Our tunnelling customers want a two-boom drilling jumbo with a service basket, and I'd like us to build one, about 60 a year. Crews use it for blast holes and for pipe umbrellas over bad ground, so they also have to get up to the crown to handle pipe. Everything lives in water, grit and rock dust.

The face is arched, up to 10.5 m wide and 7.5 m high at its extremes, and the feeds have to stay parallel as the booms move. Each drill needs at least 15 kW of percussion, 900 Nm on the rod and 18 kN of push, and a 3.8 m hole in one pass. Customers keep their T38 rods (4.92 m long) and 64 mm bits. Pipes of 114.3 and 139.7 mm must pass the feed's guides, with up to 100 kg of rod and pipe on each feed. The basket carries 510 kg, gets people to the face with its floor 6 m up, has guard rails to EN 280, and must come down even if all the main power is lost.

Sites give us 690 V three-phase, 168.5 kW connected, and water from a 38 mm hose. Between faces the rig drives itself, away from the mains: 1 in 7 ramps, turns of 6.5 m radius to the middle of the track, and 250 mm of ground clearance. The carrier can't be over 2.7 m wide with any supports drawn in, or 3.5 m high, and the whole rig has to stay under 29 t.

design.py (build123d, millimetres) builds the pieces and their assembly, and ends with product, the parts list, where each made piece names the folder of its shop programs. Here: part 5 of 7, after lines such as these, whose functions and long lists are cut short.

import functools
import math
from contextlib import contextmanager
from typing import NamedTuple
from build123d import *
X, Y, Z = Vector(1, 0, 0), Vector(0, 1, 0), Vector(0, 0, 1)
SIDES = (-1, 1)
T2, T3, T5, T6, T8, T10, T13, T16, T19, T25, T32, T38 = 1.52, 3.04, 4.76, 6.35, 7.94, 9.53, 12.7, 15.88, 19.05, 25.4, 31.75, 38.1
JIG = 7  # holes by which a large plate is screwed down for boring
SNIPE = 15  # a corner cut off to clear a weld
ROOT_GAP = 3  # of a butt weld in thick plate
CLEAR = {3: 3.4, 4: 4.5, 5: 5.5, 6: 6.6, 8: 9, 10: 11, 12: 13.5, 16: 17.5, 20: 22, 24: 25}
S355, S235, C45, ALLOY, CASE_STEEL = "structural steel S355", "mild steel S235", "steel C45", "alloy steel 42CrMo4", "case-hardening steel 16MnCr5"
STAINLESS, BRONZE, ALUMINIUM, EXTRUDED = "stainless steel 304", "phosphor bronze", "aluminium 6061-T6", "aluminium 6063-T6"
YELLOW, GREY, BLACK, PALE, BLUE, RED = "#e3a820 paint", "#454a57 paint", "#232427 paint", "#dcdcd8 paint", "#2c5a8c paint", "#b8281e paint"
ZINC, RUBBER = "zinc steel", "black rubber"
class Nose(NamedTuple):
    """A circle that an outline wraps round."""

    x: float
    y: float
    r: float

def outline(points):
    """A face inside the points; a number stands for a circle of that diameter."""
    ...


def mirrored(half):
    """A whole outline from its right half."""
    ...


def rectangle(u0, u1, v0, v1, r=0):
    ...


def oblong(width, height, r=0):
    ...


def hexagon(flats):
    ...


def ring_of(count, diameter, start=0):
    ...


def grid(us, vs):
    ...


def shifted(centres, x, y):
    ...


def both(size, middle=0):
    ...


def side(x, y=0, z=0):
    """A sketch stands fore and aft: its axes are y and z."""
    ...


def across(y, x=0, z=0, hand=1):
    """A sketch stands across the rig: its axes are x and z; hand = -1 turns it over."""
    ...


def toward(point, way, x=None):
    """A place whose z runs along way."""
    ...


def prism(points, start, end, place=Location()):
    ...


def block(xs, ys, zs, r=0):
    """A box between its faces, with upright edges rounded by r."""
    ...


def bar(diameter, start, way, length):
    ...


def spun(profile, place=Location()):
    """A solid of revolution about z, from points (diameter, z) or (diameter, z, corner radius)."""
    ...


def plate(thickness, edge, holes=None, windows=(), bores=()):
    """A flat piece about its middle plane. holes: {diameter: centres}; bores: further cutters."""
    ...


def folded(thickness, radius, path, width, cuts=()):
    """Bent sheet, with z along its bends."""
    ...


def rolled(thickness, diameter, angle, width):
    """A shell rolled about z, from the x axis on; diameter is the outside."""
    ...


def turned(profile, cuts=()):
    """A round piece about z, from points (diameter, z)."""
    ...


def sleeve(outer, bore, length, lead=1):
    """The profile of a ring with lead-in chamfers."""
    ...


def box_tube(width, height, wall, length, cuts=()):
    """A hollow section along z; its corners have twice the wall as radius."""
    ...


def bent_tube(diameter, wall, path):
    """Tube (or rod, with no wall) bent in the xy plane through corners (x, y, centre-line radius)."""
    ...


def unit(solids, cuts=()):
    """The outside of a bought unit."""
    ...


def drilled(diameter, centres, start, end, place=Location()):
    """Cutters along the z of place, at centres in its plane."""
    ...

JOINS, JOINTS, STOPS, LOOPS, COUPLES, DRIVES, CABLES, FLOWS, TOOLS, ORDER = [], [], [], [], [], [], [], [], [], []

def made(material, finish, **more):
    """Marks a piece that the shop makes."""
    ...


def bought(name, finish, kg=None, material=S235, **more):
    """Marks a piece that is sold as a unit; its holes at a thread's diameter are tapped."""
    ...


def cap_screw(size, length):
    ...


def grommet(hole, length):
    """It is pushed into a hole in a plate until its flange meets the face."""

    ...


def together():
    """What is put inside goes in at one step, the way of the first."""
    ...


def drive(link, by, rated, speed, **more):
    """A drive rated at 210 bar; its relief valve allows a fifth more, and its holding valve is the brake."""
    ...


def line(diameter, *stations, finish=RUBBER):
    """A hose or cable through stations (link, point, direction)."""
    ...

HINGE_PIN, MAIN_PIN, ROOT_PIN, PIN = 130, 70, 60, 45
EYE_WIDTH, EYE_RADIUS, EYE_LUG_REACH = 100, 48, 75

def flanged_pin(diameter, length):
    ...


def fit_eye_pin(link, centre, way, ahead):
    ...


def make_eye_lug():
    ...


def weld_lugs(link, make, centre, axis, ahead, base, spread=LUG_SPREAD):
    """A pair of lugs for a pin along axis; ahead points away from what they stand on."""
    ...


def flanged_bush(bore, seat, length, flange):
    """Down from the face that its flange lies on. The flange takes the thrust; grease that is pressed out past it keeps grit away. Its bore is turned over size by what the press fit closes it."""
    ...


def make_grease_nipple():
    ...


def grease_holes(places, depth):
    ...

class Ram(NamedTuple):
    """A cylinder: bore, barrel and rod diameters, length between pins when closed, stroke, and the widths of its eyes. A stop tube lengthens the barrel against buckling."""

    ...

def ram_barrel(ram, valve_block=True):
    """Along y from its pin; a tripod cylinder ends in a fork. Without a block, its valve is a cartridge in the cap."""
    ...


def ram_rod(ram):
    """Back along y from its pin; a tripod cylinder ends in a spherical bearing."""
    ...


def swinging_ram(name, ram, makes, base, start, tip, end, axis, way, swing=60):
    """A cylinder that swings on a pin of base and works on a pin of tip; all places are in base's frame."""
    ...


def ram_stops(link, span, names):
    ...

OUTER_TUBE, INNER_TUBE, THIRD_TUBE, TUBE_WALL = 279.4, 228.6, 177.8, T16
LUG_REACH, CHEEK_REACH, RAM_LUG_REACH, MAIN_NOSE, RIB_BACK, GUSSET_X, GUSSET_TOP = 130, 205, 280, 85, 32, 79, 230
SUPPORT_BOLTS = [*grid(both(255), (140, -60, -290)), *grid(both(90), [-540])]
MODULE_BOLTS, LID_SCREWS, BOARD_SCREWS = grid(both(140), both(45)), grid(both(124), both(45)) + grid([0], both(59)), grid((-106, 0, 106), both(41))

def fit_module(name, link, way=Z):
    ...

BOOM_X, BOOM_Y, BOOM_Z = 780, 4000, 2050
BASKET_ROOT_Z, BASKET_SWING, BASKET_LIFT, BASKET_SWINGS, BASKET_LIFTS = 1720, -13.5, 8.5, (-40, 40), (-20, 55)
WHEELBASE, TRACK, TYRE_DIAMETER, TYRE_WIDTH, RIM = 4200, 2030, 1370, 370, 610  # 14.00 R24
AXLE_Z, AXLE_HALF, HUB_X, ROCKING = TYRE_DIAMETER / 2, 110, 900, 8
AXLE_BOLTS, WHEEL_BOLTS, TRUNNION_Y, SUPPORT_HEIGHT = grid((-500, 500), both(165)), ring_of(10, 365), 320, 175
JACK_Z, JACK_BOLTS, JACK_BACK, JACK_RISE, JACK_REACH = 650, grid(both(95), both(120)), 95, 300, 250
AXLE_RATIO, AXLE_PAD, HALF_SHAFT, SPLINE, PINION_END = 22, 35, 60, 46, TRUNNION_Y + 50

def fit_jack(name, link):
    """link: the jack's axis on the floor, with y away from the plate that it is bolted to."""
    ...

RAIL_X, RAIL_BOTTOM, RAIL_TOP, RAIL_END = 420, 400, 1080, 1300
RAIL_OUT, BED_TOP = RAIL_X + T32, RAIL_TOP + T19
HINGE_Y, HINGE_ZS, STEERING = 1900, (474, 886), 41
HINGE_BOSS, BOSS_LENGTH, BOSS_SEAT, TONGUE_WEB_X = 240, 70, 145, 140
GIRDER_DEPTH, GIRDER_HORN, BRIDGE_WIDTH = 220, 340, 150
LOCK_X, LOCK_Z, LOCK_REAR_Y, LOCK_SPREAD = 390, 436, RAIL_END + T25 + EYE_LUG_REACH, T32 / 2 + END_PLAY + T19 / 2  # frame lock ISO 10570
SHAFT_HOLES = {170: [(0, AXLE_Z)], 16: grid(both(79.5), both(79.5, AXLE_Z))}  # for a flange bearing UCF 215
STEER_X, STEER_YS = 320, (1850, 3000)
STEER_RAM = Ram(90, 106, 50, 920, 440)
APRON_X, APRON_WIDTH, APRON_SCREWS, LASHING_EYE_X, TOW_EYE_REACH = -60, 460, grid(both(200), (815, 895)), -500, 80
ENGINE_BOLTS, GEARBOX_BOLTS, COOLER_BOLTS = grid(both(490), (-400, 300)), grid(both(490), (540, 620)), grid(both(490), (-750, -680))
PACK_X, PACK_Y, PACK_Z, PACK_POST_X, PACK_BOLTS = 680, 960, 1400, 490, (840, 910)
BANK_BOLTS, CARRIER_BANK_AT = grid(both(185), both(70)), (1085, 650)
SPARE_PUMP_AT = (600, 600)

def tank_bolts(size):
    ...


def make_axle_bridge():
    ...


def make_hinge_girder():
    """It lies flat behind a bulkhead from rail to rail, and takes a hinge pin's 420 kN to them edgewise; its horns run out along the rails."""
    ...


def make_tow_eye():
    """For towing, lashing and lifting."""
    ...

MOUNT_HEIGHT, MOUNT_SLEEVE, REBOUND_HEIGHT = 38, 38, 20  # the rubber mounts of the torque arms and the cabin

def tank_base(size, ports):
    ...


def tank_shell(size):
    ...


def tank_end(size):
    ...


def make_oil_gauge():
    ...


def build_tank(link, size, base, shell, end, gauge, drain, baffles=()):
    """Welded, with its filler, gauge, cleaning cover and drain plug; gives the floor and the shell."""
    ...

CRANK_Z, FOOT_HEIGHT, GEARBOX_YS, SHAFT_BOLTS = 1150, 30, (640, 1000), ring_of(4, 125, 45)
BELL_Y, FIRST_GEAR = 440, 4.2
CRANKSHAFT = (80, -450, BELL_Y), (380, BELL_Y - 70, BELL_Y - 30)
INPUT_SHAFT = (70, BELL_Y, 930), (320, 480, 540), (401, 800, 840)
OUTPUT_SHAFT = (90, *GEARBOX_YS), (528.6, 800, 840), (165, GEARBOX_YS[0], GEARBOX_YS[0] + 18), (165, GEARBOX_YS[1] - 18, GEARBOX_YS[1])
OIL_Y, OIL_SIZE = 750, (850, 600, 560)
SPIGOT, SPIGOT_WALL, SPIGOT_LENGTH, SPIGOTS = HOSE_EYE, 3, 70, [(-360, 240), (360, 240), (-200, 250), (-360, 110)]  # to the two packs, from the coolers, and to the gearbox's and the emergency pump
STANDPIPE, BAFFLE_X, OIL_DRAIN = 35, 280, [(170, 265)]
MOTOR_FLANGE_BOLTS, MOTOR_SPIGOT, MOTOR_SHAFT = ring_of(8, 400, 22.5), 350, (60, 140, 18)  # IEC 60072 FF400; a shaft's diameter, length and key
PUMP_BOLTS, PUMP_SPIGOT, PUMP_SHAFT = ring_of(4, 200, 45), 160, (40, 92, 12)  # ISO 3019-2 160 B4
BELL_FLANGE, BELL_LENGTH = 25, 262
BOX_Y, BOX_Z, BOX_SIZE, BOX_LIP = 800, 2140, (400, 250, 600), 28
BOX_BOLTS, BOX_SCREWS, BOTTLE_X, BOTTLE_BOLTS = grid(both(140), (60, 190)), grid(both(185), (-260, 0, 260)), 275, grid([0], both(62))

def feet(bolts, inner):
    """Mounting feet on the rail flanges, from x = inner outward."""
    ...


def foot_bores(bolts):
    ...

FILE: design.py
DIESEL = "diesel motor, 4 cylinders, 115 kW, 600 Nm, with 24 V starter, alternator and silencer"
GEARBOX = f"hydrodynamic power-shift gearbox, {FIRST_GEAR}:1 in first of 3 speeds, with drop box and a pressure-compensated 45 cc pump"


def stepped_shaft(steps, z, play=0):
    """Along y at height z, from lengths (diameter, start, end); play makes it the room that it runs in."""
    return [bar(diameter + 2 * play, (0, start - play, z), Y, end - start + 2 * play) for diameter, start, end in steps]


@bought(DIESEL, "#5a5e66 paint", 490)
def make_diesel():
    crankcase = prism(mirrored([(150, 935, 30), (170, 1040), (250, 1070, 20), (250, 1260, 40), (160, 1330), (160, 1690, 25)]), -390, 500, across(0))
    solids = [crankcase, block(both(110), (-460, 380), (1690, 1770), 40), bar(460, (0, BELL_Y - 110, CRANK_Z), Y, 110), bar(230, (0, -560, CRANK_Z), Y, 70), bar(480, (0, -610, 1480), Y, 45), bar(90, (0, -580, 1480), Y, 90),
              bar(210, (260, -380, 1760), Y, 640), block((150, 260), (-300, 200), (1560, 1700)), bar(80, (260, 150, 1800), Z, 170), bar(200, (-250, -420, 1640), Y, 520), bar(130, (-280, 20, 1290), Y, 300), *feet(ENGINE_BOLTS, 200)]
    return unit(solids, [*foot_bores(ENGINE_BOLTS), *stepped_shaft(CRANKSHAFT, CRANK_Z, 0.1)])


@bought(DIESEL, "steel", 70)
def make_crankshaft():
    return unit(stepped_shaft(CRANKSHAFT, CRANK_Z), [prism(hexagon(SPLINE + 0.1), -1, 50, across(BELL_Y, 0, CRANK_Z))])


@bought("radiator and charge-air cooler pack", BLACK, 70)
def make_radiator():
    return unit([block(both(385), (-790, -640), (BED_TOP, 1880), 15), bar(60, (0, -715, 1870), Z, 40), *feet(COOLER_BOLTS, 300)], foot_bores(COOLER_BOLTS))


@bought(GEARBOX, "#5a5e66 paint", 350)
def make_gearbox():
    rear, front = GEARBOX_YS
    case = prism([Nose(0, AXLE_Z, 280), Nose(0, CRANK_Z, 220)], 20 - front, -rear - 20, across(0))
    return unit([bar(450, (0, BELL_Y, CRANK_Z), Y, rear + 30 - BELL_Y), case, *feet(GEARBOX_BOLTS, 180)], [*foot_bores(GEARBOX_BOLTS), *stepped_shaft(INPUT_SHAFT, CRANK_Z, 0.5), *stepped_shaft(OUTPUT_SHAFT, AXLE_Z, 0.5)])


@bought(GEARBOX, "steel", 55)
def make_gearbox_input():
    return unit([*stepped_shaft(INPUT_SHAFT, CRANK_Z), prism(hexagon(SPLINE), -2, 45, across(BELL_Y, 0, CRANK_Z))])


@bought(GEARBOX, "steel", 85)
def make_gearbox_output():
    return unit(stepped_shaft(OUTPUT_SHAFT, AXLE_Z), [cut for y in GEARBOX_YS for cut in drilled(12, SHAFT_BOLTS, -20, 20, across(y, 0, AXLE_Z))])


def flanged_shaft(solids, cuts=()):
    return unit([bar(165, (0, 0, 0), Z, 14), bar(60, (0, 0, 0), Z, 130), *solids], [*drilled(CLEAR[12], SHAFT_BOLTS, -1, 15), *cuts])


@bought("drive shaft, short, with a crowned-tooth coupling at its flange and at its splined end", BLACK, 10)
def make_rear_shaft():
    length = GEARBOX_YS[0] - PINION_END
    return flanged_shaft([spun([(0, 110), (60, 110), (100, 130), (100, length - 30), (60, length - 5), (0, length - 5)]), prism(hexagon(SPLINE), 130, length + 65)])


# Two joints, as far behind the steering axis as ahead of it, share its angle and turn the front shaft evenly. Crowned teeth at the shafts' ends take what the frames are out of line
CARDAN = "cardan shaft with two joints, slip spline, crowned-tooth ends and two self-aligning flange bearings"
YOKE_GAP, YOKE_HALF, CARDAN_PIN, CARDAN_TUBE, JOINT_REACH, SLIP = 45, 66, 30, 75, 300, (-45, 5)


def yoke(place):
    """About the joint's middle, with its ears along z and its tube toward -y."""
    body = prism([(-24, -100), (24, -100), Nose(0, 0, 28)], -YOKE_HALF, YOKE_HALF)
    return unit([body], [block(both(40), (-72, 40), both(YOKE_GAP)), bar(CARDAN_PIN + 0.1, -Z * 70, Z, 140)]).moved(place)


def bearing_ring(place, play=0):
    return bar(100 + 2 * play, Z * (20 - play), Z, 30 + 2 * play).moved(place)


@bought(CARDAN, GREY, 6)
def make_shaft_bearing():
    bolts = shifted(SHAFT_HOLES[16], 0, -AXLE_Z)
    return unit([block(both(100), both(100), (0, 22), 20), bar(160, (0, 0, 0), Z, 60)], [bar(CARDAN_TUBE + 1, -Z, Z, 62), bearing_ring(Location(), 0.05), *drilled(CLEAR[16], bolts, -1, 23)])


def bolt_shaft_bearing(wall, height):
    """The bolts come in from the sides, height above or below the shaft."""
    for x, z in SHAFT_HOLES[16]:
        s, up = math.copysign(1, x), z - AXLE_Z
        wall.bolts(16, 50, Pos(0, 0, 22), [(x, z)], then=[X * s * 32, Z * 145, Y * (math.copysign(height, up) - up), X * s * 1200])


@bought(CARDAN, BLACK, 19)
def make_centre_shaft():
    length = HINGE_Y - JOINT_REACH - GEARBOX_YS[1]
    return flanged_shaft([bar(CARDAN_TUBE, Z * 120, Z, length - 215), bearing_ring(Pos(0, 0, RAIL_END + T25 - GEARBOX_YS[1])), yoke(Pos(0, 0, length) * Rot(90, 0, 0))])


@bought(CARDAN, BLACK, 11)
def make_middle_shaft():
    room = [bar(60.2, Y * (200 + SLIP[0]), Y, 10 + SLIP[1] - SLIP[0]), prism(hexagon(SPLINE + 0.1), 200, 421, toward((0, 0, 0), Y))]
    return unit([yoke(Rot(0, 90, 180)), bar(CARDAN_TUBE, Y * 95, Y, 325)], room)


@bought(CARDAN, "steel", 7)
def make_slip_shaft():
    return unit([yoke(Pos(0, 2 * JOINT_REACH, 0) * Rot(0, 90, 0)), prism(hexagon(SPLINE), 205, 2 * JOINT_REACH - 95, toward((0, 0, 0), Y)), bar(60, Y * 200, Y, 10)])


@bought(CARDAN, "steel", 1.5)
def make_cardan_cross():
    return unit([bar(diameter, -way * half, way, 2 * half) for way, hub in ((X, 40), (Z, 44)) for diameter, half in ((CARDAN_PIN, YOKE_HALF), (hub, YOKE_GAP - 0.1))])


@bought(CARDAN, BLACK, 36)
def make_front_shaft():
    start = HINGE_Y + JOINT_REACH
    length = WHEELBASE - PINION_END - start
    return unit([yoke(Rot(0, 0, 180)), bar(CARDAN_TUBE, Y * 95, Y, length - 100), bearing_ring(across(FRONT_START - start)), prism(hexagon(SPLINE), 200, length + 65, toward((0, 0, 0), Y))])


def fit_cardan_shaft(rear, front, shaft):
    """Gives the front shaft's body."""
    bend, (first, second) = both(STEERING / 2 + 5), (Pos(0, y, AXLE_Z) for y in both(JOINT_REACH, HINGE_Y))
    cross = shaft.hinged("cardan cross", first, Z, bend)
    middle = cross.hinged("middle shaft", Location(), X, bend)
    slip = middle.sliding("slip shaft", Location(), Y, SLIP)
    front_cross, front_shaft = slip.hinged("front cross", Pos(0, 2 * JOINT_REACH, 0), X, bend), front.hinged("front shaft", second, Y)
    LOOPS.append({"between": [front_cross.name, front_shaft.name], "at": front_cross.point(), "axis": Z})
    with together():
        shaft.put(make_centre_shaft, toward((0, GEARBOX_YS[1], AXLE_Z), Y), Y)
        rear.put(make_shaft_bearing, across(RAIL_END + T25, 0, AXLE_Z, -1))
        for link, make in ((cross, make_cardan_cross), (middle, make_middle_shaft), (slip, make_slip_shaft), (front_cross, make_cardan_cross), (front_shaft, make_front_shaft)):
            link.put(make)
        front.put(make_shaft_bearing, across(FRONT_START, 0, AXLE_Z))
    shaft.bolts(12, 30, toward((0, GEARBOX_YS[1] + 14, AXLE_Z), Y), SHAFT_BOLTS, then=[-Z * 350])
    bolt_shaft_bearing(rear.at(across(RAIL_END + T25, hand=-1)), 25)
    return front_shaft


@made(S355, GREY)
def make_pack_bed():
    edge = mirrored([(490, 400, 20), (490, 705, 15), (925, 705, 30), (925, 1205, 30), (480, 1205, 30), (330, 1100, 60)])
    holes = {260: grid(both(PACK_X), [PACK_Y]), SPIGOT + 18: shifted(SPIGOTS, 0, OIL_Y), 60: shifted(OIL_DRAIN, 0, OIL_Y), 12: shifted(tank_bolts(OIL_SIZE), 0, OIL_Y)}
    holes[16] = grid(both(PACK_POST_X), PACK_BOLTS) + [hole for x in both(PACK_X) for hole in shifted(MOTOR_FLANGE_BOLTS, x, PACK_Y)]
    return plate(T19, edge, holes)


def keyed_shaft(shaft, place, play=0):
    diameter, length, key = shaft
    return [bar(diameter + play, -Z, Z, length + 1).moved(place), block((0, diameter / 2 + 4 + play), both((key + play) / 2), (20, length)).moved(place)]


@bought("three-phase motor 75 kW S6 690 V, 1,480 rpm, high-output frame IEC 225, flange FF400", BLUE, 480)
def make_pack_motor():
    body = spun([(0, 0), (300, 0), (300, -5), (MOTOR_SPIGOT, -5), (MOTOR_SPIGOT, 0), (450, 0), (450, 22), (330, 22), (330, 100), (380, 120), (380, 505), (440, 515), (440, 645), (380, 695), (0, 695)])
    fins = [block((180, 218), both(5), (130, 495)).moved(Rot(0, 0, a)) for a in range(0, 360, 18) if a not in (252, 270, 288)]
    return unit([body, *fins, block(both(75), (-222, -170), (205, 415)), *keyed_shaft(MOTOR_SHAFT, Rot(180, 0, 0))], drilled(CLEAR[16], MOTOR_FLANGE_BOLTS, -1, 23))


@bought("bell housing VDMA 24561, 450 x 262, for a pump flange 160 B4", "aluminium", 15, ALUMINIUM)
def make_bell_housing():
    motor, pump, foot = MOTOR_SPIGOT + 0.1, PUMP_SPIGOT + 0.1, 30 - BELL_LENGTH
    profile = [(pump, -BELL_LENGTH), (250, -BELL_LENGTH), (250, -BELL_FLANGE), (450, -BELL_FLANGE), (450, 0), (motor, 0), (motor, -6), (226, -6), (226, foot), (pump, foot)]
    return turned(profile, [*drilled(CLEAR[16], MOTOR_FLANGE_BOLTS, -BELL_FLANGE - 1, 1), *drilled(16, PUMP_BOLTS, -BELL_LENGTH, foot)])


@bought("flexible jaw coupling, size 65, keyed 60 and 40", "steel", 12)
def make_pump_coupling():
    return unit([bar(135, -Z * 60, -Z, 180)], [*keyed_shaft(MOTOR_SHAFT, Rot(180, 0, 0), 0.06), *keyed_shaft(PUMP_SHAFT, Pos(0, 0, -BELL_LENGTH), 0.06)])


@bought("tandem pump: 110 cc variable piston and 60 cc gear, 250 bar", BLACK, 62)
def make_pack_pump():
    solids = [bar(PUMP_SPIGOT, -Z * 9, Z, 10), bar(250, (0, 0, 0), Z, 22), block(both(68), both(85), (85, 290), 55), bar(130, (0, 0, 0), Z, 430), bar(50, (0, 0, 200), Y, 95)]
    return unit(solids + keyed_shaft(PUMP_SHAFT, Rot(0, 180, 0)), drilled(CLEAR[16], PUMP_BOLTS, -1, 23))


@made(S235, GREY)
def make_oil_tank_base():
    return tank_base(OIL_SIZE, {SPIGOT + 0.3: SPIGOTS, 20: OIL_DRAIN})


@made(S235, PALE)
def make_tank_spigot():
    return turned(rectangle(SPIGOT - 2 * SPIGOT_WALL, SPIGOT, 0, SPIGOT_LENGTH + STANDPIPE))


@made(S235, GREY)
def make_oil_tank_shell():
    return tank_shell(OIL_SIZE)


@made(S235, GREY)
def make_oil_tank_end():
    return tank_end(OIL_SIZE)


STAND_RISE = BOX_Z - PACK_Z - T19 - T10 - OIL_SIZE[2]


@made(S235, GREY)
def make_box_stand():
    holes = [bar(6, (x, STAND_RISE - 10, BOX_SIZE[1] / 2 - y), Y, 12) for x, y in BOX_BOLTS + shifted(BOTTLE_BOLTS, BOTTLE_X, BOX_SIZE[1] / 2)] + [bar(40, Y * (STAND_RISE - 10), Y, 12)]
    return folded(T6, 10, [(360, 0), (360, STAND_RISE), (-220, STAND_RISE), (-220, 0)], BOX_SIZE[1] - 10, holes)


@made(S235, PALE)
def make_box_wrap():
    half, depth, height = BOX_SIZE[0] / 2, BOX_SIZE[1], BOX_SIZE[2] - 2 * T5
    holes = [*drilled(5, BOX_SCREWS, -10, 1, across(0)), *drilled(5, MODULE_BOLTS, -1, 10, across(depth))]
    return folded(T5, 5, [(half - BOX_LIP - 8, 0), (half, 0), (half, depth), (-half, depth), (-half, 0), (BOX_LIP + 8 - half, 0)], height, holes)


BOX_PLAN = rectangle(*both(BOX_SIZE[0] / 2), 0, BOX_SIZE[1], 9)


@made(S235, PALE)
def make_box_floor():
    return plate(T5, BOX_PLAN, {CLEAR[6]: BOX_BOLTS, 40: [(0, BOX_SIZE[1] / 2)]})


@made(S235, PALE)
def make_box_roof():
    return plate(T5, BOX_PLAN)


@made(S235, PALE)
def make_box_door():
    return plate(T3, oblong(BOX_SIZE[0], BOX_SIZE[2] - 4, 10), {CLEAR[5]: BOX_SCREWS})


@bought("fire suppression bottle 4 kg with foot", RED, 8)
def make_fire_bottle():
    return unit([block(both(30), both(75), (0, 6), 12), spun([(0, 0), (60, 0), (60, 25), (115, 45), (115, 310, 45), (36, 330), (36, 375), (0, 375)])], drilled(CLEAR[6], BOTTLE_BOLTS, -1, 7))


def fit_engine_module(rear, shaft):
    crank = rear.hinged("crankshaft", Pos(0, 0, CRANK_Z), Y).at(Pos(0, 0, -CRANK_Z))
    rear.put(make_radiator)
    with rear.aside("engine"):
        with together():
            diesel = rear.put(make_diesel), crank.put(make_crankshaft)
        with together():
            rear.put(make_gearbox, way=Y)
            gears = [crank.put(make_gearbox_input), shaft.put(make_gearbox_output)]
    rear.bolts(16, 50, Pos(0, 0, BED_TOP + FOOT_HEIGHT), COOLER_BOLTS + ENGINE_BOLTS + GEARBOX_BOLTS)
    shaft.bolts(12, 30, across(GEARBOX_YS[0] - 14, 0, AXLE_Z), SHAFT_BOLTS, then=[-Z * 350])
    COUPLES.append({"follows": crank.name, "drive": shaft.name, "ratio": -FIRST_GEAR, "between": gears, "unit": True})
    drive(shaft, diesel, 2500, 3300)


def fit_power_packs(rear):
    top = PACK_Z + T19
    rear.put(make_pack_bed, Pos(0, 0, PACK_Z + T19 / 2))
    for x in both(PACK_POST_X):
        rear.bolts(16, 50, Pos(x, 0, PACK_Z - T32) * Rot(0, 180, 0), grid([0], PACK_BOLTS))
    tank = rear.at(Pos(0, OIL_Y, top))
    with tank.aside("oil tank"):
        floor, shell = build_tank(tank, OIL_SIZE, make_oil_tank_base, make_oil_tank_shell, make_oil_tank_end, make_oil_gauge, OIL_DRAIN, both(BAFFLE_X))
        for x, y in SPIGOTS:
            tank.put(make_tank_spigot, Pos(x, y, -SPIGOT_LENGTH), -Z, weld=floor)
        rear.put(make_box_stand, across(BOX_Y + BOX_SIZE[1] / 2, 0, BOX_Z - STAND_RISE), weld=shell)
    tank.bolts(12, 30, Pos(0, 0, T10), tank_bolts(OIL_SIZE))
    for s, which in zip(SIDES, ("left", "right")):
        pack = rear.at(Pos(s * PACK_X, PACK_Y, top + BELL_FLANGE))
        with pack.aside(which + " power pack"):
            pack.put(make_pack_motor)
            pack.put(make_pump_coupling, way=-Z)
            pack.put(make_bell_housing, way=-Z)
            pump = pack.at(Pos(0, 0, -BELL_LENGTH) * Rot(0, 180, 0))
            pump.put(make_pack_pump)
            pump.bolts(16, 50, Pos(0, 0, 22), PUMP_BOLTS, spread=100)
        pack.bolts(16, 65, Pos(0, 0, 22), MOTOR_FLANGE_BOLTS, spread=50)
    box, height = rear.at(Pos(0, BOX_Y, BOX_Z)), BOX_SIZE[2]
    with box.aside("control box"):
        wrap = box.put(make_box_wrap, Pos(0, 0, height / 2))
        floor = box.put(make_box_floor, Pos(0, 0, T5 / 2), -Z, weld=wrap)
        box.put(make_box_roof, Pos(0, 0, height - T5 / 2), weld=wrap)
    box.bolts(6, 12, Pos(0, 0, T5), BOX_BOLTS)
    box.put(grommet(40, 10), Pos(0, BOX_SIZE[1] / 2, T5), press=floor)
    fit_module("carrier module", box.at(across(BOX_SIZE[1] - T5, 0, height / 2)))
    box.put(make_box_door, across(-T3 / 2, 0, height / 2), -Y)
    box.bolts(5, 12, across(-T3, 0, height / 2), BOX_SCREWS, cap_screw)
    box.put(make_fire_bottle, Pos(BOTTLE_X, BOX_SIZE[1] / 2, 0))
    box.bolts(6, 12, Pos(BOTTLE_X, BOX_SIZE[1] / 2, 6), BOTTLE_BOLTS, spread=40)


# ---------------------------------------------------------------- Front frame, boom frame and outriggers

FRONT_START, FRONT_END, CABIN_DECK, DECK_END, DECK_HALF = 2400, 4950, 940, 3480, 740
FACE_Y = BOOM_Y - LUG_REACH - T38
LOCK_Y = FRONT_START - EYE_LUG_REACH
TOWER_BACK, TOWER_TOP, WING_X, WING_Z = DECK_END, 2300, 1090, 1440
BANK_Z, BASKET_BANK_Z, BANK_MODULE_Z, BASKET_MODULE_Z, BANK_COVER_BOLTS = 1860, 2100, 2160, 1800, grid(both(275), (1700, 2100))
CABLE_HOLE = 205  # over the boom's root
OUTRIGGER_Z, OUTRIGGER_TUBE, OUTRIGGER_HALF, OUTRIGGER_STROKE, FRONT_JACK_X = 600, 254, 1000, 390, 1520
OUTRIGGER_Y, OUTRIGGER_END = FRONT_END + OUTRIGGER_TUBE / 2, FRONT_JACK_X - JACK_BACK - T25
OUTRIGGER_WALL, OUTRIGGER_STRAP, OUTRIGGER_RING, OUTRIGGER_RISE, JACK_TEE = 11.112, 190, 55, 45, (-560, FRONT_END - 110, 860)
SEAT_HALF, SEAT_X, SEAT_Z, SEAT_END, NOTCH_RADIUS = 230, 580, AXLE_Z + AXLE_HALF, WHEELBASE + 470, 100
NOSE_KNEE, NOSE_FALL, NOSE_HALF = 4290, 20, 520  # the nose falls by these degrees, under the basket's cylinders
NOSE_SLOPE = math.tan(math.radians(NOSE_FALL))
MEMBER_HEIGHT, MEMBER_SLOT = 505, 170
BUTTRESS_TOP, BUTTRESS_TOE, STAY_ZS, STAY_HALF = 2000, 4260, (560, 1800), 100
OUTRIGGER_RAM = Ram(50, 60, 32, 700, OUTRIGGER_STROKE)
REAR_MOUNTS, FRONT_MOUNTS = grid(both(620), [1850]), grid(both(330), [3250])  # the cabin's weight lies between them, 63% on the rear pair
CABIN_MOUNTS, CABIN_ARM_X, CABIN_ARM_DEPTH = REAR_MOUNTS + FRONT_MOUNTS, 560, 140
SIDE_UNIT_AT, SIDE_UNIT_BOLTS = (3130, 680), grid(both(255), both(190))
STEP_YS, STEP_ZS = (2425, 2800), (430, 690)


@made(S355, GREY)
def make_front_bulkhead():
    return plate(T25, rectangle(-RAIL_OUT, RAIL_OUT, RAIL_BOTTOM, CABIN_DECK), SHAFT_HOLES, [rectangle(*sorted((s * 190, s * 405)), 575, 785, 40) for s in SIDES])


@made(S355, GREY)
def make_hinge_tongue():
    reach, horn = FRONT_START - HINGE_Y, HINGE_BOSS / 2 + 25
    return plate(T38, [(-reach, -240), (0, -horn), (0, horn), (-reach, 240)], {HINGE_BOSS: [(0, 0)]})


@made(S355, RED)
def make_lock_bar():
    """It is stowed across the front frame. Swung back about its right pin, and pinned to the rear frame with the left one in its end hole, it holds the steering's 70 kNm with 180 kN."""
    end = LOCK_X - (LOCK_Y - LOCK_REAR_Y)
    return plate(T32, [Nose(x, 0, EYE_RADIUS) for x in (end, LOCK_X)], {PIN + 1: grid((end, *both(LOCK_X)), [0])})


@made(ALLOY, ZINC)
def make_lock_pin():
    return flanged_pin(PIN, 73)


@made(S355, GREY)
def make_tongue_web():
    return plate(T19, rectangle(HINGE_Y + 110, FRONT_START, HINGE_ZS[0] + T38 / 2, HINGE_ZS[1] - T38 / 2), windows=[rectangle(*both(110, HINGE_Y + JOINT_REACH), *both(90, AXLE_Z), 60)])


BOSS_NIPPLE = Rot(0, 0, -50) * toward((HINGE_BOSS / 2, 0, BOSS_LENGTH / 2), X)


@made(S355, GREY)
def make_hinge_boss():
    return turned(sleeve(HINGE_BOSS, BOSS_SEAT, BOSS_LENGTH), [*grease_holes([BOSS_NIPPLE], HINGE_BOSS / 2), *drilled(JIG, ring_of(3, HINGE_BOSS - 36), -1, BOSS_LENGTH + 1)])


@made(BRONZE, "bronze")
def make_hinge_bush():
    return flanged_bush(HINGE_PIN, BOSS_SEAT, BOSS_LENGTH / 2 - 2, 183)


@made(ALLOY, ZINC)
def make_hinge_pin():
    return flanged_pin(HINGE_PIN, 144)


def nose_z(y):
    """The rails' top edge, from the knee forward."""
    return RAIL_TOP - T25 - (y - NOSE_KNEE) * NOSE_SLOPE


def outrigger_section(y, z):
    """The outrigger tube with its straps, and room to slide it in."""
    half, strap = OUTRIGGER_TUBE / 2 + 0.15, OUTRIGGER_STRAP / 2 + 8
    upper = [(half, half, 2 * OUTRIGGER_WALL), (strap, half), (strap - 7, half + T13)]
    return [(y + u, z + v, *r) for u, v, *r in mirrored([(u, -v, *r) for u, v, *r in reversed(upper)] + upper)]


@made(S355, GREY)
def make_front_rail():
    """It is notched for the axle, and its nose rings the outrigger tube."""
    tip, over, step = FRONT_END + OUTRIGGER_TUBE + OUTRIGGER_RING, OUTRIGGER_Z + OUTRIGGER_TUBE / 2 + OUTRIGGER_RING, TOWER_BACK + T25
    jamb = [(SEAT_HALF, SEAT_Z + T32), (SEAT_HALF, SEAT_Z), (SEAT_HALF + NOTCH_RADIUS, SEAT_Z, NOTCH_RADIUS), (SEAT_HALF + NOTCH_RADIUS + 20, RAIL_BOTTOM, 40)]
    notch = [(WHEELBASE + s * y, *rest) for s in SIDES for y, *rest in jamb[::s]]
    level = nose_z(NOSE_KNEE)
    cope = [(FACE_Y + 2 * SNIPE, level), (FACE_Y, level - 12, 6)]
    nose = [(tip, RAIL_BOTTOM, 60), (tip, over, 60), (NOSE_KNEE + (nose_z(NOSE_KNEE) - over) / NOSE_SLOPE, over, 200), (NOSE_KNEE, level), *cope, (FACE_Y, RAIL_TOP)]
    edge = [(FRONT_START + T25, RAIL_BOTTOM), *notch, *nose, (step, RAIL_TOP), (step, CABIN_DECK), (FRONT_START + T25, CABIN_DECK)]
    return plate(T32, edge, {12: shifted(SIDE_UNIT_BOLTS, *SIDE_UNIT_AT)}, [outrigger_section(OUTRIGGER_Y, OUTRIGGER_Z)])


@made(S355, GREY)
def make_axle_seat():
    """It is slotted over the rails and runs on past both ends of their notches, as the bottom flange of the frame's nose."""
    def end(s, y):
        root = s * (SEAT_HALF - ROOT_GAP)
        return [(RAIL_X - 0.15, y), (RAIL_X - 0.15, root), (RAIL_OUT + 0.15, root), (RAIL_OUT + 0.15, y), (RAIL_OUT + 30, y), (SEAT_X, s * SEAT_HALF, 60)]

    return plate(T32, mirrored(end(-1, FACE_Y - WHEELBASE) + end(1, SEAT_END - WHEELBASE)[::-1]), {24: AXLE_BOLTS}, [oblong(480, 420, 120)])

@made(S355, GREY)
def make_nose_deck():
    """One lies level and one on the slope; with the seat and the rails they make a box from the tower to the outriggers."""
    return plate(T25, rectangle(-NOSE_HALF, NOSE_HALF, FACE_Y, NOSE_KNEE), windows=[rectangle(-200, 200, FACE_Y + 110, NOSE_KNEE - 110, 100)])


@made(S355, GREY)
def make_cross_member():
    """Down from its top edge. One stands ahead of the steering lugs, one under the tower's face and one in the nose; the slot passes the drive shaft."""
    return plate(T25, rectangle(-RAIL_X, RAIL_X, -MEMBER_HEIGHT, 0), windows=[[Nose(0, AXLE_Z - top, MEMBER_SLOT / 2) for top in (RAIL_TOP, CABIN_DECK)]])


@made(S355, GREY)
def make_cabin_deck():
    """Its two ears are the top flanges of the cabin arms."""
    x, y = REAR_MOUNTS[1]
    ear = [(CABIN_ARM_X - 60, FRONT_START, 40), (CABIN_ARM_X - 25, y - 60, 15), (x + 60, y - 60, 55), (DECK_HALF, FRONT_START, 100)]
    edge = mirrored([*ear, (DECK_HALF, DECK_END - 90, 30), (RAIL_OUT + STAY_HALF, DECK_END, 30)])
    return plate(T13, edge, {MOUNT_SLEEVE: CABIN_MOUNTS, 100: [(0, 3250)]}, [rectangle(-390, 390, 2560, 3065, 40)])


@made(S355, GREY)
def make_cabin_arm():
    """It hangs in the slots of both step stringers, and reaches back beside the hinge to a rear mount."""
    tip, root, low = REAR_MOUNTS[0][1] - 45, STEP_YS[1] + 30, CABIN_DECK - CABIN_ARM_DEPTH
    return plate(T16, [(tip, CABIN_DECK), (tip, CABIN_DECK - 50, 15), (FRONT_START - 50, low, 200), (root, low, 10), (root, CABIN_DECK)])


@made(S355, GREY)
def make_step_stringer():
    (inner, outer), low = both(T16 / 2 + 0.15, CABIN_ARM_X), CABIN_DECK - CABIN_ARM_DEPTH
    slot = [(outer, CABIN_DECK), (outer, low), (inner, low), (inner, CABIN_DECK)]
    return plate(T10, [(RAIL_OUT, CABIN_DECK), (RAIL_OUT, 760), (800, STEP_ZS[0] - 25, 30), (1120, STEP_ZS[0] - 25, 20), (1120, STEP_ZS[0] + 40, 20), (DECK_HALF + 170, CABIN_DECK, 20), *slot])


@made(S355, GREY)
def make_step_tread():
    return plate(T6, oblong(190, STEP_YS[1] - STEP_YS[0] - T10), {30: grid(both(45), range(-140, 141, 70))})


@made(S355, YELLOW)
def make_tower_side():
    back = TOWER_BACK + T25
    return plate(T32, [(back, RAIL_TOP), (FACE_Y - T32, RAIL_TOP), (FACE_Y - T32, TOWER_TOP), (TOWER_BACK + 130, TOWER_TOP), (back, STAY_ZS[1] + 40, 200)], {140: [(3650, 1550)]})


@made(S355, YELLOW)
def make_tower_stay():
    """The rear flange of a tower side; its fork reaches down both faces of the rail."""
    (low, high), slot = STAY_ZS, T32 / 2 + 0.15
    return plate(T25, mirrored([(slot, CABIN_DECK), (slot, low), (slot + 25, low), (STAY_HALF, CABIN_DECK - 80, 200), (STAY_HALF, WING_Z + 60, 200), (slot + 15, high)]))


@made(S355, YELLOW)
def make_tower_buttress():
    """It carries a tower side on ahead of the face, so that the booms' 540 kNm stand on 780 mm of each rail."""
    return plate(T32, [(FACE_Y + SNIPE, RAIL_TOP), (BUTTRESS_TOE, RAIL_TOP), (BUTTRESS_TOE, RAIL_TOP + 20), (FACE_Y + 20, BUTTRESS_TOP), (FACE_Y, BUTTRESS_TOP), (FACE_Y, RAIL_TOP + SNIPE)])


@made(S355, YELLOW)
def make_tower_face():
    supports = [hole for x, z in ((-BOOM_X, BOOM_Z), (BOOM_X, BOOM_Z), (0, BASKET_ROOT_Z)) for hole in shifted(SUPPORT_BOLTS, x, z)]
    on_wings = lambda centres, z: [hole for x in both(BOOM_X) for hole in shifted(centres, x, z)]
    holes = {24: supports, 12: on_wings(BANK_BOLTS, BANK_Z) + shifted(BANK_BOLTS, 0, BASKET_BANK_Z), 8: on_wings(BANK_COVER_BOLTS, 0),
             5: on_wings(MODULE_BOLTS, BANK_MODULE_Z) + shifted(MODULE_BOLTS, 0, BASKET_MODULE_Z), 40: on_wings([(0, 0)], BOOM_Z + CABLE_HOLE)}
    return plate(T32, mirrored([(480, RAIL_TOP), (640, WING_Z - 10, 100), (WING_X, WING_Z - 10, 30), (WING_X, TOWER_TOP)]), holes)


@made(S355, YELLOW)
def make_tower_top():
    return plate(T19, mirrored([(480, TOWER_BACK + 120, 20), (WING_X, FACE_Y - 110, 20), (WING_X, FACE_Y)]))


@made(S355, YELLOW)
def make_wing_brace():
    return plate(T25, [(RAIL_OUT, FACE_Y - T32), (RAIL_OUT, TOWER_BACK + T25), (RAIL_OUT + 15, TOWER_BACK + T25), (WING_X - 20, FACE_Y - 80, 20), (WING_X - 20, FACE_Y - T32)])


@made(S355, GREY)
def make_outrigger_tube():
    return box_tube(OUTRIGGER_TUBE, OUTRIGGER_TUBE, OUTRIGGER_WALL, 2 * OUTRIGGER_HALF)


@made(S355, GREY)
def make_outrigger_strap():
    return plate(T13, oblong(2 * OUTRIGGER_HALF, OUTRIGGER_STRAP))


@made(S355, GREY)
def make_outrigger_collar():
    """It keeps the tube's mouth square under the beam."""
    width = OUTRIGGER_TUBE + 2 * OUTRIGGER_RING
    return plate(T25, oblong(width, width + 2 * T13, 60), windows=[outrigger_section(0, 0)])


@made(S355, GREY)
def make_outrigger_beam():
    return box_tube(INNER_TUBE, INNER_TUBE, TUBE_WALL, OUTRIGGER_END - OUTRIGGER_STROKE - 20)


@made(S355, GREY)
def make_outrigger_plate():
    return plate(T25, rectangle(-135, 135, OUTRIGGER_Z - 130, OUTRIGGER_Z + 335, 20), {20: shifted(JACK_BOLTS, 0, JACK_Z)})


@bought(OUTRIGGER_RAM.title("outrigger") + " and length sensor", BLACK, 10)
def make_outrigger_barrel():
    return ram_barrel(OUTRIGGER_RAM, valve_block=False)


@bought(OUTRIGGER_RAM.title("outrigger") + " and length sensor", "chrome", 7)
def make_outrigger_rod():
    return ram_rod(OUTRIGGER_RAM)


@bought(STEER_RAM.title("steering", "shock valve"), BLACK, 19)
def make_steering_barrel():
    return ram_barrel(STEER_RAM, valve_block=False)


@bought(STEER_RAM.title("steering", "shock valve"), "chrome", 16)
def make_steering_rod():
    return ram_rod(STEER_RAM)


@bought("proportional valve bank, 8 sections, 24 V coils of 1 A, with pressure sensors", "#5a5e66 paint", 58)
def make_valve_bank():
    coils = [bar(34, (x, -135, 60), Y, 270) for x in range(-140, 141, 40)]
    return unit([block(both(205), both(90), (0, 15), 12), block(both(162), both(80), (0, 130), 8), *coils], drilled(CLEAR[12], BANK_BOLTS, -1, 16))


@bought("two-circuit brake block with charging valve, two accumulators and 24 V parking-brake valve", "#5a5e66 paint", 30)
def make_brake_block():
    bottles = [spun([(0, 0), (40, 0), (40, 20), (110, 40), (110, 150, 45), (0, 150)], toward((x, 55, 70), Y)) for x in both(80, 40)]
    return unit([block(both(205), both(90), (0, 15), 12), block(both(160), both(60), (0, 110), 8), *bottles], drilled(CLEAR[12], BANK_BOLTS, -1, 16))


@bought("emergency pump 24 V 2.2 kW, 5 L/min at 210 bar, with start relay and relief valve, on a cross-over block with a second inlet and three outlets, each with a check valve", BLACK, 28)
def make_emergency_pump():
    solids = [block(both(205), both(90), (0, 15), 12), bar(125, (-165, 0, 80), X, 230), block((60, 160), both(85), (0, 145), 8), block((-130, -70), (-95, -50), (55, 105), 6)]
    return unit(solids, drilled(CLEAR[12], BANK_BOLTS, -1, 16))


@made(S235, YELLOW)
def make_bank_cover():
    holes = drilled(CLEAR[8], [(x, z - 1950) for x, z in BANK_COVER_BOLTS], -1, 10, across(0))
    return folded(T3, 5, [(-292, 0), (-245, 0), (-245, -190), (245, -190), (245, 0), (292, 0)][::-1], 640, holes)


def side_unit(solids):
    return unit([block(both(275), both(210), (0, 10), 15), *solids], drilled(CLEAR[12], SIDE_UNIT_BOLTS, -1, 11))


@bought("screw compressor 7.5 kW 690 V, 1 m3/min at 7 bar", "#5a5e66 paint", 150)
def make_compressor():
    return side_unit([block(both(230), both(170), (0, 300), 30), *[block(both(170), both(7, v), (0, 308)) for v in range(-120, 121, 40)]])


@bought("oil coolers 2 x 30 kW with filters and shank lubricator", "#5a5e66 paint", 130)
def make_cooler_set():
    return side_unit([block(both(200), both(160), (0, 60)), *[bar(150, (-230, v, 120), X, 460) for v in both(90)], bar(120, (120, -160, 240), Y, 320), block(both(30, 120), both(120), (50, 200))])


def weld_front_frame(front):
    wall = front.put(make_front_bulkhead, across(FRONT_START + T25 / 2))
    tongues = [front.put(make_hinge_tongue, toward((0, HINGE_Y, z), Z, -Y), -Y, weld=wall) for z in HINGE_ZS]
    bosses = [front.put(make_hinge_boss, Pos(0, HINGE_Y, z - BOSS_LENGTH / 2), -Y, weld=tongue) for tongue, z in zip(tongues, HINGE_ZS)]
    for s in SIDES:
        front.put(make_tongue_web, side(s * TONGUE_WEB_X), [X * s * 350], weld=[wall, *tongues])
    rails = [front.put(make_front_rail, side(s * (RAIL_X + T32 / 2)), Y, weld=wall) for s in SIDES]
    for z in HINGE_ZS:
        front.put(make_hinge_girder, Pos(0, FRONT_START + T25, z), Z * (z - AXLE_Z), weld=[wall, *rails])
    member = front.put(make_cross_member, across(STEER_YS[1] + EYE_LUG_REACH + T25 / 2, 0, CABIN_DECK), weld=rails)
    for s in SIDES:
        weld_lugs(front, make_eye_lug, (s * STEER_X, STEER_YS[1], AXLE_Z), Z, -Y, member)
        weld_lugs(front, make_eye_lug, (s * LOCK_X, LOCK_Y, LOCK_Z), Z, -Y, wall, LOCK_SPREAD)
    sill = front.put(make_cross_member, across(FACE_Y - T25 / 2, 0, RAIL_TOP), weld=rails)
    member = front.put(make_cross_member, across(SEAT_END + T25 / 2, 0, nose_z(SEAT_END + T25)), weld=rails)
    front.put(make_axle_seat, Pos(0, WHEELBASE, SEAT_Z + T32 / 2), [-Z * 450], weld=[*rails, sill, member])
    lid = front.put(make_nose_deck, Pos(0, 0, RAIL_TOP - T25 / 2), weld=[*rails, sill])
    slope = front.at(Pos(0, NOSE_KNEE, nose_z(NOSE_KNEE)) * Rot(-NOSE_FALL, 0, 0))
    horns = slope.put(make_hinge_girder, Pos(0, (SEAT_END + T25 - NOSE_KNEE) * math.hypot(1, NOSE_SLOPE) + T38 * NOSE_SLOPE, -T38 / 2), weld=[*rails, member])  # it runs the box out into the rails
    slope.put(make_nose_deck, Pos(0, -FACE_Y, T25 / 2), weld=[*rails, lid, member, horns])
    with front.aside("outrigger tube", X):
        tube = front.put(make_outrigger_tube, side(-OUTRIGGER_HALF, OUTRIGGER_Y, OUTRIGGER_Z), weld=rails)
        straps = [front.put(make_outrigger_strap, Pos(0, OUTRIGGER_Y, OUTRIGGER_Z + s * (OUTRIGGER_TUBE + T13) / 2), Z * s, weld=[tube, *rails]) for s in SIDES]
    bearers = []
    for s, rail in zip(SIDES, rails):
        stringers = [front.put(make_step_stringer, across(y + T10 / 2, hand=s), X * s, weld=rail) for y in STEP_YS]
        for x, z in zip((1015, 905), STEP_ZS):
            front.put(make_step_tread, Pos(s * x, sum(STEP_YS) / 2 + T10 / 2, z), X * s, weld=stringers)
        bearers += [*stringers, front.put(make_cabin_arm, side(s * CABIN_ARM_X), weld=stringers)]
    deck = front.put(make_cabin_deck, Pos(0, 0, CABIN_DECK + T13 / 2), weld=rails + bearers)
    towers = [front.put(make_tower_side, side(s * (RAIL_X + T32 / 2)), weld=rail) for s, rail in zip(SIDES, rails)]
    face = front.put(make_tower_face, across(FACE_Y - T32 / 2), weld=[*towers, *rails, sill])
    front.put(make_axle_bridge, Pos(0, TOWER_BACK + T25 + BRIDGE_WIDTH / 2, WING_Z + T25 / 2), weld=towers)  # it ties the rear corners of the two wing braces
    top = front.put(make_tower_top, Pos(0, 0, TOWER_TOP + T19 / 2), weld=[face, *towers])
    for s, rail, tower in zip(SIDES, rails, towers):
        front.put(make_wing_brace, Pos(0, 0, WING_Z + T25 / 2) * Rot(0, 90 - 90 * s, 0), X * s, weld=[face, tower])
        front.put(make_tower_buttress, side(s * (RAIL_X + T32 / 2)), Y, weld=[face, lid])
        front.put(make_tower_stay, across(TOWER_BACK + T25 / 2, s * (RAIL_X + T32 / 2)), weld=[tower, rail])
        front.put(make_tow_eye, toward((s * (RAIL_X + T32 / 2), FACE_Y - 115, TOWER_TOP + T19 + TOW_EYE_REACH), X, Z), weld=top)
        front.put(make_outrigger_collar, side(s * (OUTRIGGER_HALF - T25 / 2), OUTRIGGER_Y, OUTRIGGER_Z), X * s, weld=[tube, *straps])
        weld_lugs(front, make_eye_lug, outrigger_pins(s)[0], Y, Z, straps[1])
    for boss, z in zip(bosses, HINGE_ZS):
        for s in SIDES:
            front.put(make_hinge_bush, toward((0, HINGE_Y, z + s * BOSS_LENGTH / 2), Z * s), Z * s, press=boss)
        front.at(Pos(0, HINGE_Y, z - BOSS_LENGTH / 2) * BOSS_NIPPLE).put(make_grease_nipple)
    front.put(grommet(100, 12), Pos(0, 3250, CABIN_DECK + T13), press=deck)
    for x, s in grid(both(BOOM_X), SIDES):
        front.at(across(FACE_Y - T32 / 2 - s * T32 / 2, x, BOOM_Z + CABLE_HOLE, s)).put(grommet(40, 10), press=face)


OUTRIGGER_REACHES = [math.sqrt((OUTRIGGER_RAM.closed + out) ** 2 - OUTRIGGER_RISE**2) for out in (0, OUTRIGGER_STROKE)]


def outrigger_pins(s):
    """The cylinder rises toward the jack, so that its lugs there pass over the collar."""
    tip, z = OUTRIGGER_END - EYE_LUG_REACH, OUTRIGGER_Z + OUTRIGGER_TUBE / 2 + T13 + EYE_LUG_REACH
    return Vector(s * (tip - OUTRIGGER_REACHES[1]), OUTRIGGER_Y, z), Vector(s * tip, OUTRIGGER_Y, z + OUTRIGGER_RISE)


def fit_outrigger(name, front, s):
    span, (foot, tip) = (OUTRIGGER_REACHES[0] - OUTRIGGER_REACHES[1], 0), outrigger_pins(s)
    beam = front.sliding(name + " outrigger", Pos(0, OUTRIGGER_Y, OUTRIGGER_Z), X * s, span).at(Pos(0, -OUTRIGGER_Y, -OUTRIGGER_Z))
    with front.aside(name + " outrigger", X * s):
        tube = beam.put(make_outrigger_beam, toward((s * OUTRIGGER_END, OUTRIGGER_Y, OUTRIGGER_Z), -X * s))
        end = beam.put(make_outrigger_plate, side(s * (OUTRIGGER_END + T25 / 2), OUTRIGGER_Y), X * s, weld=tube)
        weld_lugs(beam, make_eye_lug, tip, Y, -X * s, end)
    ram = swinging_ram(name + " outrigger", OUTRIGGER_RAM, (make_outrigger_barrel, make_outrigger_rod), front, foot, beam, tip, Y, Z, 2)
    fit_eye_pin(front, foot, Y, Z)
    fit_eye_pin(beam, tip, Y, -X * s)
    ram_stops(beam, span, ram)
    drive(beam, ram, 40000, 80)
    fit_jack(name + " front jack", beam.at(Pos(s * FRONT_JACK_X, OUTRIGGER_Y, 0) * Rot(0, 0, -90 * s)))
    over_rail = lambda y, z: (front, (-RAIL_X, FRONT_END + y, z), X)
    over_nose = lambda y, z: [over_rail(y - 32, z), (front, (foot.X + 10, FRONT_END + y - 32, z), X)] if s > 0 else [over_rail(y, z)]
    line(13, (front, JACK_TEE, Y), *over_nose(40, 835), (front, foot + Vector(s * 75, -30, 3), Y))
    line(7, (front, Vector(JACK_TEE) + Z * 24, Y), *over_nose(60, 825), (front, foot + Vector(s * 100, -30, 4), Y), finish=SIGNAL)
    crossing = [over_rail(25, 855), (front, (RAIL_OUT, FRONT_END + 25, 855), X)] if s > 0 else []
    line(16, (front, JACK_TEE, Y), *crossing, (front, (s * 800, OUTRIGGER_Y - 90, 880), X * s), (beam, (s * (FRONT_JACK_X - 130), OUTRIGGER_Y - 30, 1120), (s, 0, 0.4)), (beam, (s * FRONT_JACK_X, OUTRIGGER_Y, 1055), (s, 0, -1)))


def fit_carrier_valves(rear):
    """On the left the bank for jacks, outriggers, steering and reel, and the emergency pump; on the right the brakes' block."""
    for s, make, at in ((-1, make_valve_bank, CARRIER_BANK_AT), (-1, make_emergency_pump, SPARE_PUMP_AT), (1, make_brake_block, CARRIER_BANK_AT)):
        rail = rear.at(toward((s * RAIL_OUT, *at), X * s, Y))
        rail.put(make)
        rail.bolts(12, 30, Pos(0, 0, 15), BANK_BOLTS)


def fit_valve_banks(front):
    back = FACE_Y - T32
    for name, x, z in (("left", -BOOM_X, BANK_Z), ("right", BOOM_X, BANK_Z), ("basket", 0, BASKET_BANK_Z)):
        way = [-Y * 160] if x else [-Y * 400, Z * 500]
        front.put(make_valve_bank, across(back, x, z), way)
        front.bolts(12, 30, across(back - 15, x, z), BANK_BOLTS, then=way)
        fit_module(name + " bank module", front.at(across(back, x, BANK_MODULE_Z if x else BASKET_MODULE_Z)), Z if x else [Z * 400, Y * 800])
        if x:
            front.put(make_bank_cover, Pos(x, back, 1950), -Y)
            front.bolts(8, 16, across(back - T3, x), BANK_COVER_BOLTS, then=[-Y * 220])
    for s, make in zip(SIDES, (make_cooler_set, make_compressor)):
        place = toward((s * RAIL_OUT, *SIDE_UNIT_AT), X * s, Y * s)
        front.at(place).put(make)
        front.bolts(12, 30, place * Pos(0, 0, 10), SIDE_UNIT_BOLTS)


# ---------------------------------------------------------------- Cabin

CABIN_HALF, CABIN_ARC_Y, CABIN_SPLIT, CABIN_FRONT, FRONT_HALF = 765, 1980, 2183, 3400, 520
CABIN_FLOOR = CABIN_DECK + T13 + MOUNT_HEIGHT + T10
WAIST, BELT, CEILING, SCREEN_TOP_Y = 2000, 2220, 2900, 3234
PILLAR, B_PILLAR, A_PILLAR, A_PILLAR_Y = 101.6, 203.2, 76.2, 2828
CORNER = (CABIN_HALF - 14, A_PILLAR_Y + A_PILLAR / 2), (FRONT_HALF, CABIN_FRONT)
CORNER_LENGTH = math.dist(*CORNER)
CORNER_TOP = CORNER_LENGTH * (SCREEN_TOP_Y - CORNER[0][1]) / (CABIN_FRONT - CORNER[0][1])
SCREEN_HALF = CORNER[0][0] + (FRONT_HALF - CORNER[0][0]) * CORNER_TOP / CORNER_LENGTH
SCREEN_LENGTH, SCREEN_LEAN = math.hypot(CEILING - BELT, CABIN_FRONT - SCREEN_TOP_Y) - 2, math.degrees(math.atan2(CABIN_FRONT - SCREEN_TOP_Y, CEILING - BELT))
GLASS, DOOR_YS, DOOR_ZS, DOOR_HINGE_Y, DOOR_HINGE_ZS = 8, (2165, 2812), (1015, 2872), 2150, (1350, 1950, 2550)
DOOR_PANES, CORNER_FOLD = (0, 990), 2025  # the lower panes are the upper ones again, dropped in the doors and turned over in the corners
HANDLE_AT, HANDLE_BOLTS, JAMB_Y = (DOOR_YS[1] - 120, 2020), grid(both(45), [0]), A_PILLAR_Y - A_PILLAR / 2
LATCH_DEPTHS, LATCH_HALF, LATCH_THROW, STRIKER_BOLTS = (22, 40), 14, 16, grid([PILLAR / 2 + 1], both(48))  # depths are from the door's inner face
CAP_Z, CAP_HEIGHT, CAP_YS, CAP_HALF, CAP_WALL, CAP_LEAN = 2885, 215, (1195, 3330), 782, 5, 6
CAP_POSTS, LAMP_Z, LAMP_XS = grid(both(450), (1700, 2900)), 3015, (both(112), (-420, -150, 150, 420))
SEAT_Y, SEAT_BOLTS, CONSOLE_Y, CONSOLE_BOLTS, CHILLER_Y, CHILLER_BOLTS = 2485, grid(both(160), both(170)), 3080, grid(both(150), both(100)), 1700, grid(both(320), both(150))
COMPUTER_AT, COMPUTER_BOLTS = (270, 1850), grid(both(150), both(60))
PLATFORM, PLATFORM_HALF, PLATFORM_YS, PEDAL_Y, PEDAL_BOLTS = 280, 300, (2270, 2950), 2875, grid(both(150), [0])  # puts the driver's eye 300 above the boom frame
HANDRAIL = [(0, -165), (280, -165, 70), (280, 165, 70), (0, 165)]
EXTINGUISHER_AT, EXTINGUISHER_BOLTS = (160, 2140), grid([0], both(25))


def cabin_plan(front):
    """The rear half of floor and roof, or the front half up to the point front."""
    if front is None:
        return [(CABIN_HALF, CABIN_SPLIT), (-CABIN_HALF, CABIN_SPLIT), (-CABIN_HALF, CABIN_ARC_Y - CABIN_HALF, CABIN_HALF), (CABIN_HALF, CABIN_ARC_Y - CABIN_HALF, CABIN_HALF)]
    return mirrored([(CABIN_HALF, CABIN_SPLIT), (CABIN_HALF, CORNER[0][1]), (front[0] + 8, front[1] + 12)])


@made(S355, GREY)
def make_rear_floor():
    """A second one is the rear half of the roof, under the cap."""
    return plate(T10, cabin_plan(None), {CLEAR[16]: REAR_MOUNTS, 10: shifted(CHILLER_BOLTS, 0, CHILLER_Y)})


@made(S355, GREY)
def make_front_floor():
    return plate(T10, cabin_plan(CORNER[1]), {CLEAR[16]: FRONT_MOUNTS, 10: shifted(CONSOLE_BOLTS, 0, CONSOLE_Y), 100: [(0, 3280)]})


@made(S355, GREY)
def make_seat_platform():
    rear, front = PLATFORM_YS
    holes = [bar(10, (x, PLATFORM - 12, (rear + front) / 2 - y), Y, 14) for x, y in shifted(SEAT_BOLTS, 0, SEAT_Y) + shifted(PEDAL_BOLTS, 0, PEDAL_Y)]
    return folded(T8, 12, [(PLATFORM_HALF, 0), (PLATFORM_HALF, PLATFORM), (-PLATFORM_HALF, PLATFORM), (-PLATFORM_HALF, 0)], front - rear, holes)


@made(S355, GREY)
def make_front_roof():
    return plate(T10, cabin_plan((SCREEN_HALF, SCREEN_TOP_Y)), {40: [(0, 2400)]})


@made(S355, GREY)
def make_rear_pillar():
    y = DOOR_HINGE_Y - 30 - CABIN_ARC_Y - B_PILLAR / 2
    return box_tube(PILLAR, B_PILLAR, T6, CEILING - CABIN_FLOOR, [bar(6, (-PILLAR, y, z - CABIN_FLOOR), X, 2 * PILLAR) for z in DOOR_HINGE_ZS])


@made(S355, GREY)
def make_front_pillar():
    taps = [bar(6, (0, -A_PILLAR / 2, HANDLE_AT[1] + z - CABIN_FLOOR), Y, T6 + 1) for _, z in STRIKER_BOLTS]
    return box_tube(PILLAR, A_PILLAR, T6, CEILING - CABIN_FLOOR, taps)


@made(S235, YELLOW)
def make_cabin_back():
    return rolled(T5, 2 * CABIN_HALF, 180, WAIST - CABIN_FLOOR)


@made(S235, GREY)
def make_cabin_belt():
    return rolled(T10, 2 * CABIN_HALF, 180, BELT - WAIST)


def corner_window(margin):
    lean = (CORNER_LENGTH - CORNER_TOP) * (CEILING - BELT - 2 * margin) / (CEILING - BELT)
    return [(margin, BELT + margin - 40, 25), (CORNER_LENGTH - margin, BELT + margin - 40, 25), (CORNER_LENGTH - margin - lean - 15, CEILING - margin - 15, 25), (margin, CEILING - margin - 15, 25)]


def screen_window(margin):
    return mirrored([(FRONT_HALF - margin, margin - 15, 25), (SCREEN_HALF - margin - 8, SCREEN_LENGTH - margin - 15, 25)])


def door_window(margin, drop=0):
    return rectangle(DOOR_YS[0] + margin + 25, DOOR_YS[1] - margin, BELT - 60 + margin - drop, DOOR_ZS[1] - margin - drop, 30)


@made(S235, GREY)
def make_cabin_corner():
    holes = {5: shifted(EXTINGUISHER_BOLTS, *EXTINGUISHER_AT)}
    return plate(T5, [(0, CABIN_FLOOR), (CORNER_LENGTH, CABIN_FLOOR), (CORNER_LENGTH, BELT), (CORNER_TOP, CEILING), (0, CEILING)], holes, [corner_window(50), [(u, 2 * CORNER_FOLD - z, r) for u, z, r in corner_window(50)]])


@made(S235, YELLOW)
def make_cabin_front():
    return plate(T6, rectangle(-FRONT_HALF, FRONT_HALF, CABIN_FLOOR, BELT), {6: [hole for x in both(COMPUTER_AT[0]) for hole in shifted(COMPUTER_BOLTS, x, COMPUTER_AT[1])]})


@made(S235, GREY)
def make_screen_frame():
    return plate(T6, mirrored([(FRONT_HALF, 0), (SCREEN_HALF - 0.4, SCREEN_LENGTH)]), windows=[screen_window(55)])


@made(S235, YELLOW)
def make_cabin_door():
    holes = {6: grid([DOOR_HINGE_Y + 30], DOOR_HINGE_ZS), CLEAR[6]: shifted(HANDLE_BOLTS, *HANDLE_AT), 14: [HANDLE_AT]}
    return plate(T6, rectangle(*DOOR_YS, *DOOR_ZS, 25), holes, [door_window(55, drop) for drop in DOOR_PANES])


def pane(name):
    return bought(f"laminated safety glass, {name}", "clear", material="glass")


@pane("curved rear window")
def make_rear_glass():
    return rolled(GLASS, 2 * (CABIN_HALF + GLASS), 180, CEILING + T10 - BELT + 40)


@pane("corner window")
def make_corner_glass():
    return plate(GLASS, corner_window(25))


@pane("windscreen")
def make_windscreen():
    return plate(GLASS, screen_window(30))


@pane("door window")
def make_door_glass():
    return plate(GLASS, door_window(30))


DOOR_HINGE = "continuous torque hinge 1,400 long, with stops"


def hinge_half(way, knuckles):
    """Its leaf runs toward way along y from the knuckles' axis."""
    zs = [z - DOOR_HINGE_ZS[1] for z in DOOR_HINGE_ZS]
    x = (-T6 - 7, -T6 - 2) if way < 0 else (-6, -1)
    solids = [block(x, (way * 12, way * 45), both(700)), *[bar(20, Z * z, Z, 349.5) for z in knuckles], *[block((x[0], 0), (0, way * 14), (z, z + 349.5)) for z in knuckles]]
    return solids, [bar(CLEAR[6], (-20, way * 30, z), X, 25) for z in zs]


@bought(DOOR_HINGE, ZINC, 3)
def make_hinge_leaf():
    solids, holes = hinge_half(-1, (-700, 350.5))
    return unit([*solids, bar(9.8, -Z * 400, Z, 800)], holes)


@bought(DOOR_HINGE, ZINC, 3)
def make_door_leaf():
    solids, holes = hinge_half(1, (-350, 0))
    return unit(solids, [*holes, bar(9.9, -Z * 400, Z, 800)])


@bought("door handle with trigger, for an 8 mm square spindle", BLACK, 0.35)
def make_door_handle():
    return unit([block(both(60), both(22), (0, 5), 10), block(both(32), both(12), (0, 34), 6)], [*drilled(CLEAR[6], HANDLE_BOLTS, -1, 6), block(both(22), both(20), (8, 26)), block(both(4.1), both(4.1), (-1, 6.5))])


SLAM_LATCH = "cab slam latch with sprung bolt, inside release knob and 8 mm square spindle"
LATCH_TIP = JAMB_Y - HANDLE_AT[0] - 1


@bought(SLAM_LATCH, BLACK, 0.6)
def make_latch_case():
    """Its x runs toward the pillar, its z into the cabin."""
    near, far = LATCH_DEPTHS
    ways = [block((-20 - LATCH_THROW, 80), both(LATCH_HALF + 0.1), (near - 0.1, far + 0.1)), block((-LATCH_THROW - 5, 5), both(5.2), (far, 60))]
    return unit([block((-62, 74), both(30), (0, far + 8), 6), block(both(4), both(4), (-T6 - 6, 1))], [*ways, *drilled(6, HANDLE_BOLTS, 0, 14)])


@bought(SLAM_LATCH, ZINC, 0.3)
def make_latch_bolt():
    near, far = LATCH_DEPTHS
    bolt = prism([(-18, near), (LATCH_TIP, near), (LATCH_TIP, near + 2), (LATCH_TIP - 14, far), (-18, far)], -LATCH_HALF, LATCH_HALF, across(0))
    return unit([bolt, block(both(5), both(5), (far - 1, far + 12)), block(both(7), both(20), (far + 10, far + 34), 5)])


@made(S355, ZINC)
def make_door_striker():
    """Its x runs from the door into the cabin; the bolt rides over its first bar and drops in behind it."""
    near, far = LATCH_DEPTHS
    return plate(T13, rectangle(7, 70, -62, 62, 6), {CLEAR[6]: STRIKER_BOLTS}, [rectangle(near - 0.3, far + 5, -LATCH_HALF - 7, LATCH_HALF + 7, 3)])


@made(S235, YELLOW)
def make_handrail():
    return bent_tube(31.75, 3, HANDRAIL)


def cap_body():
    plan = outline(mirrored([(CAP_HALF, CAP_YS[0], 600), (CAP_HALF, 2920, 300), (650, CAP_YS[1], 130)]))
    with BuildPart() as body:
        extrude(plan, amount=CAP_HEIGHT, taper=CAP_LEAN)
        fillet(body.edges().group_by(Axis.Z)[-1], 50)
    return body.part


def cap_face(s, x):
    """On the cap's rear (-1) or front (1) face at the lamps' height, z outward."""
    lean = math.tan(math.radians(CAP_LEAN))
    return toward((x, CAP_YS[s > 0] - s * (LAMP_Z - CAP_Z) * lean, LAMP_Z - CAP_Z), (0, s, lean))


def lamp_places():
    return [cap_face(s, x) for s, xs in zip(SIDES, LAMP_XS) for x in xs]
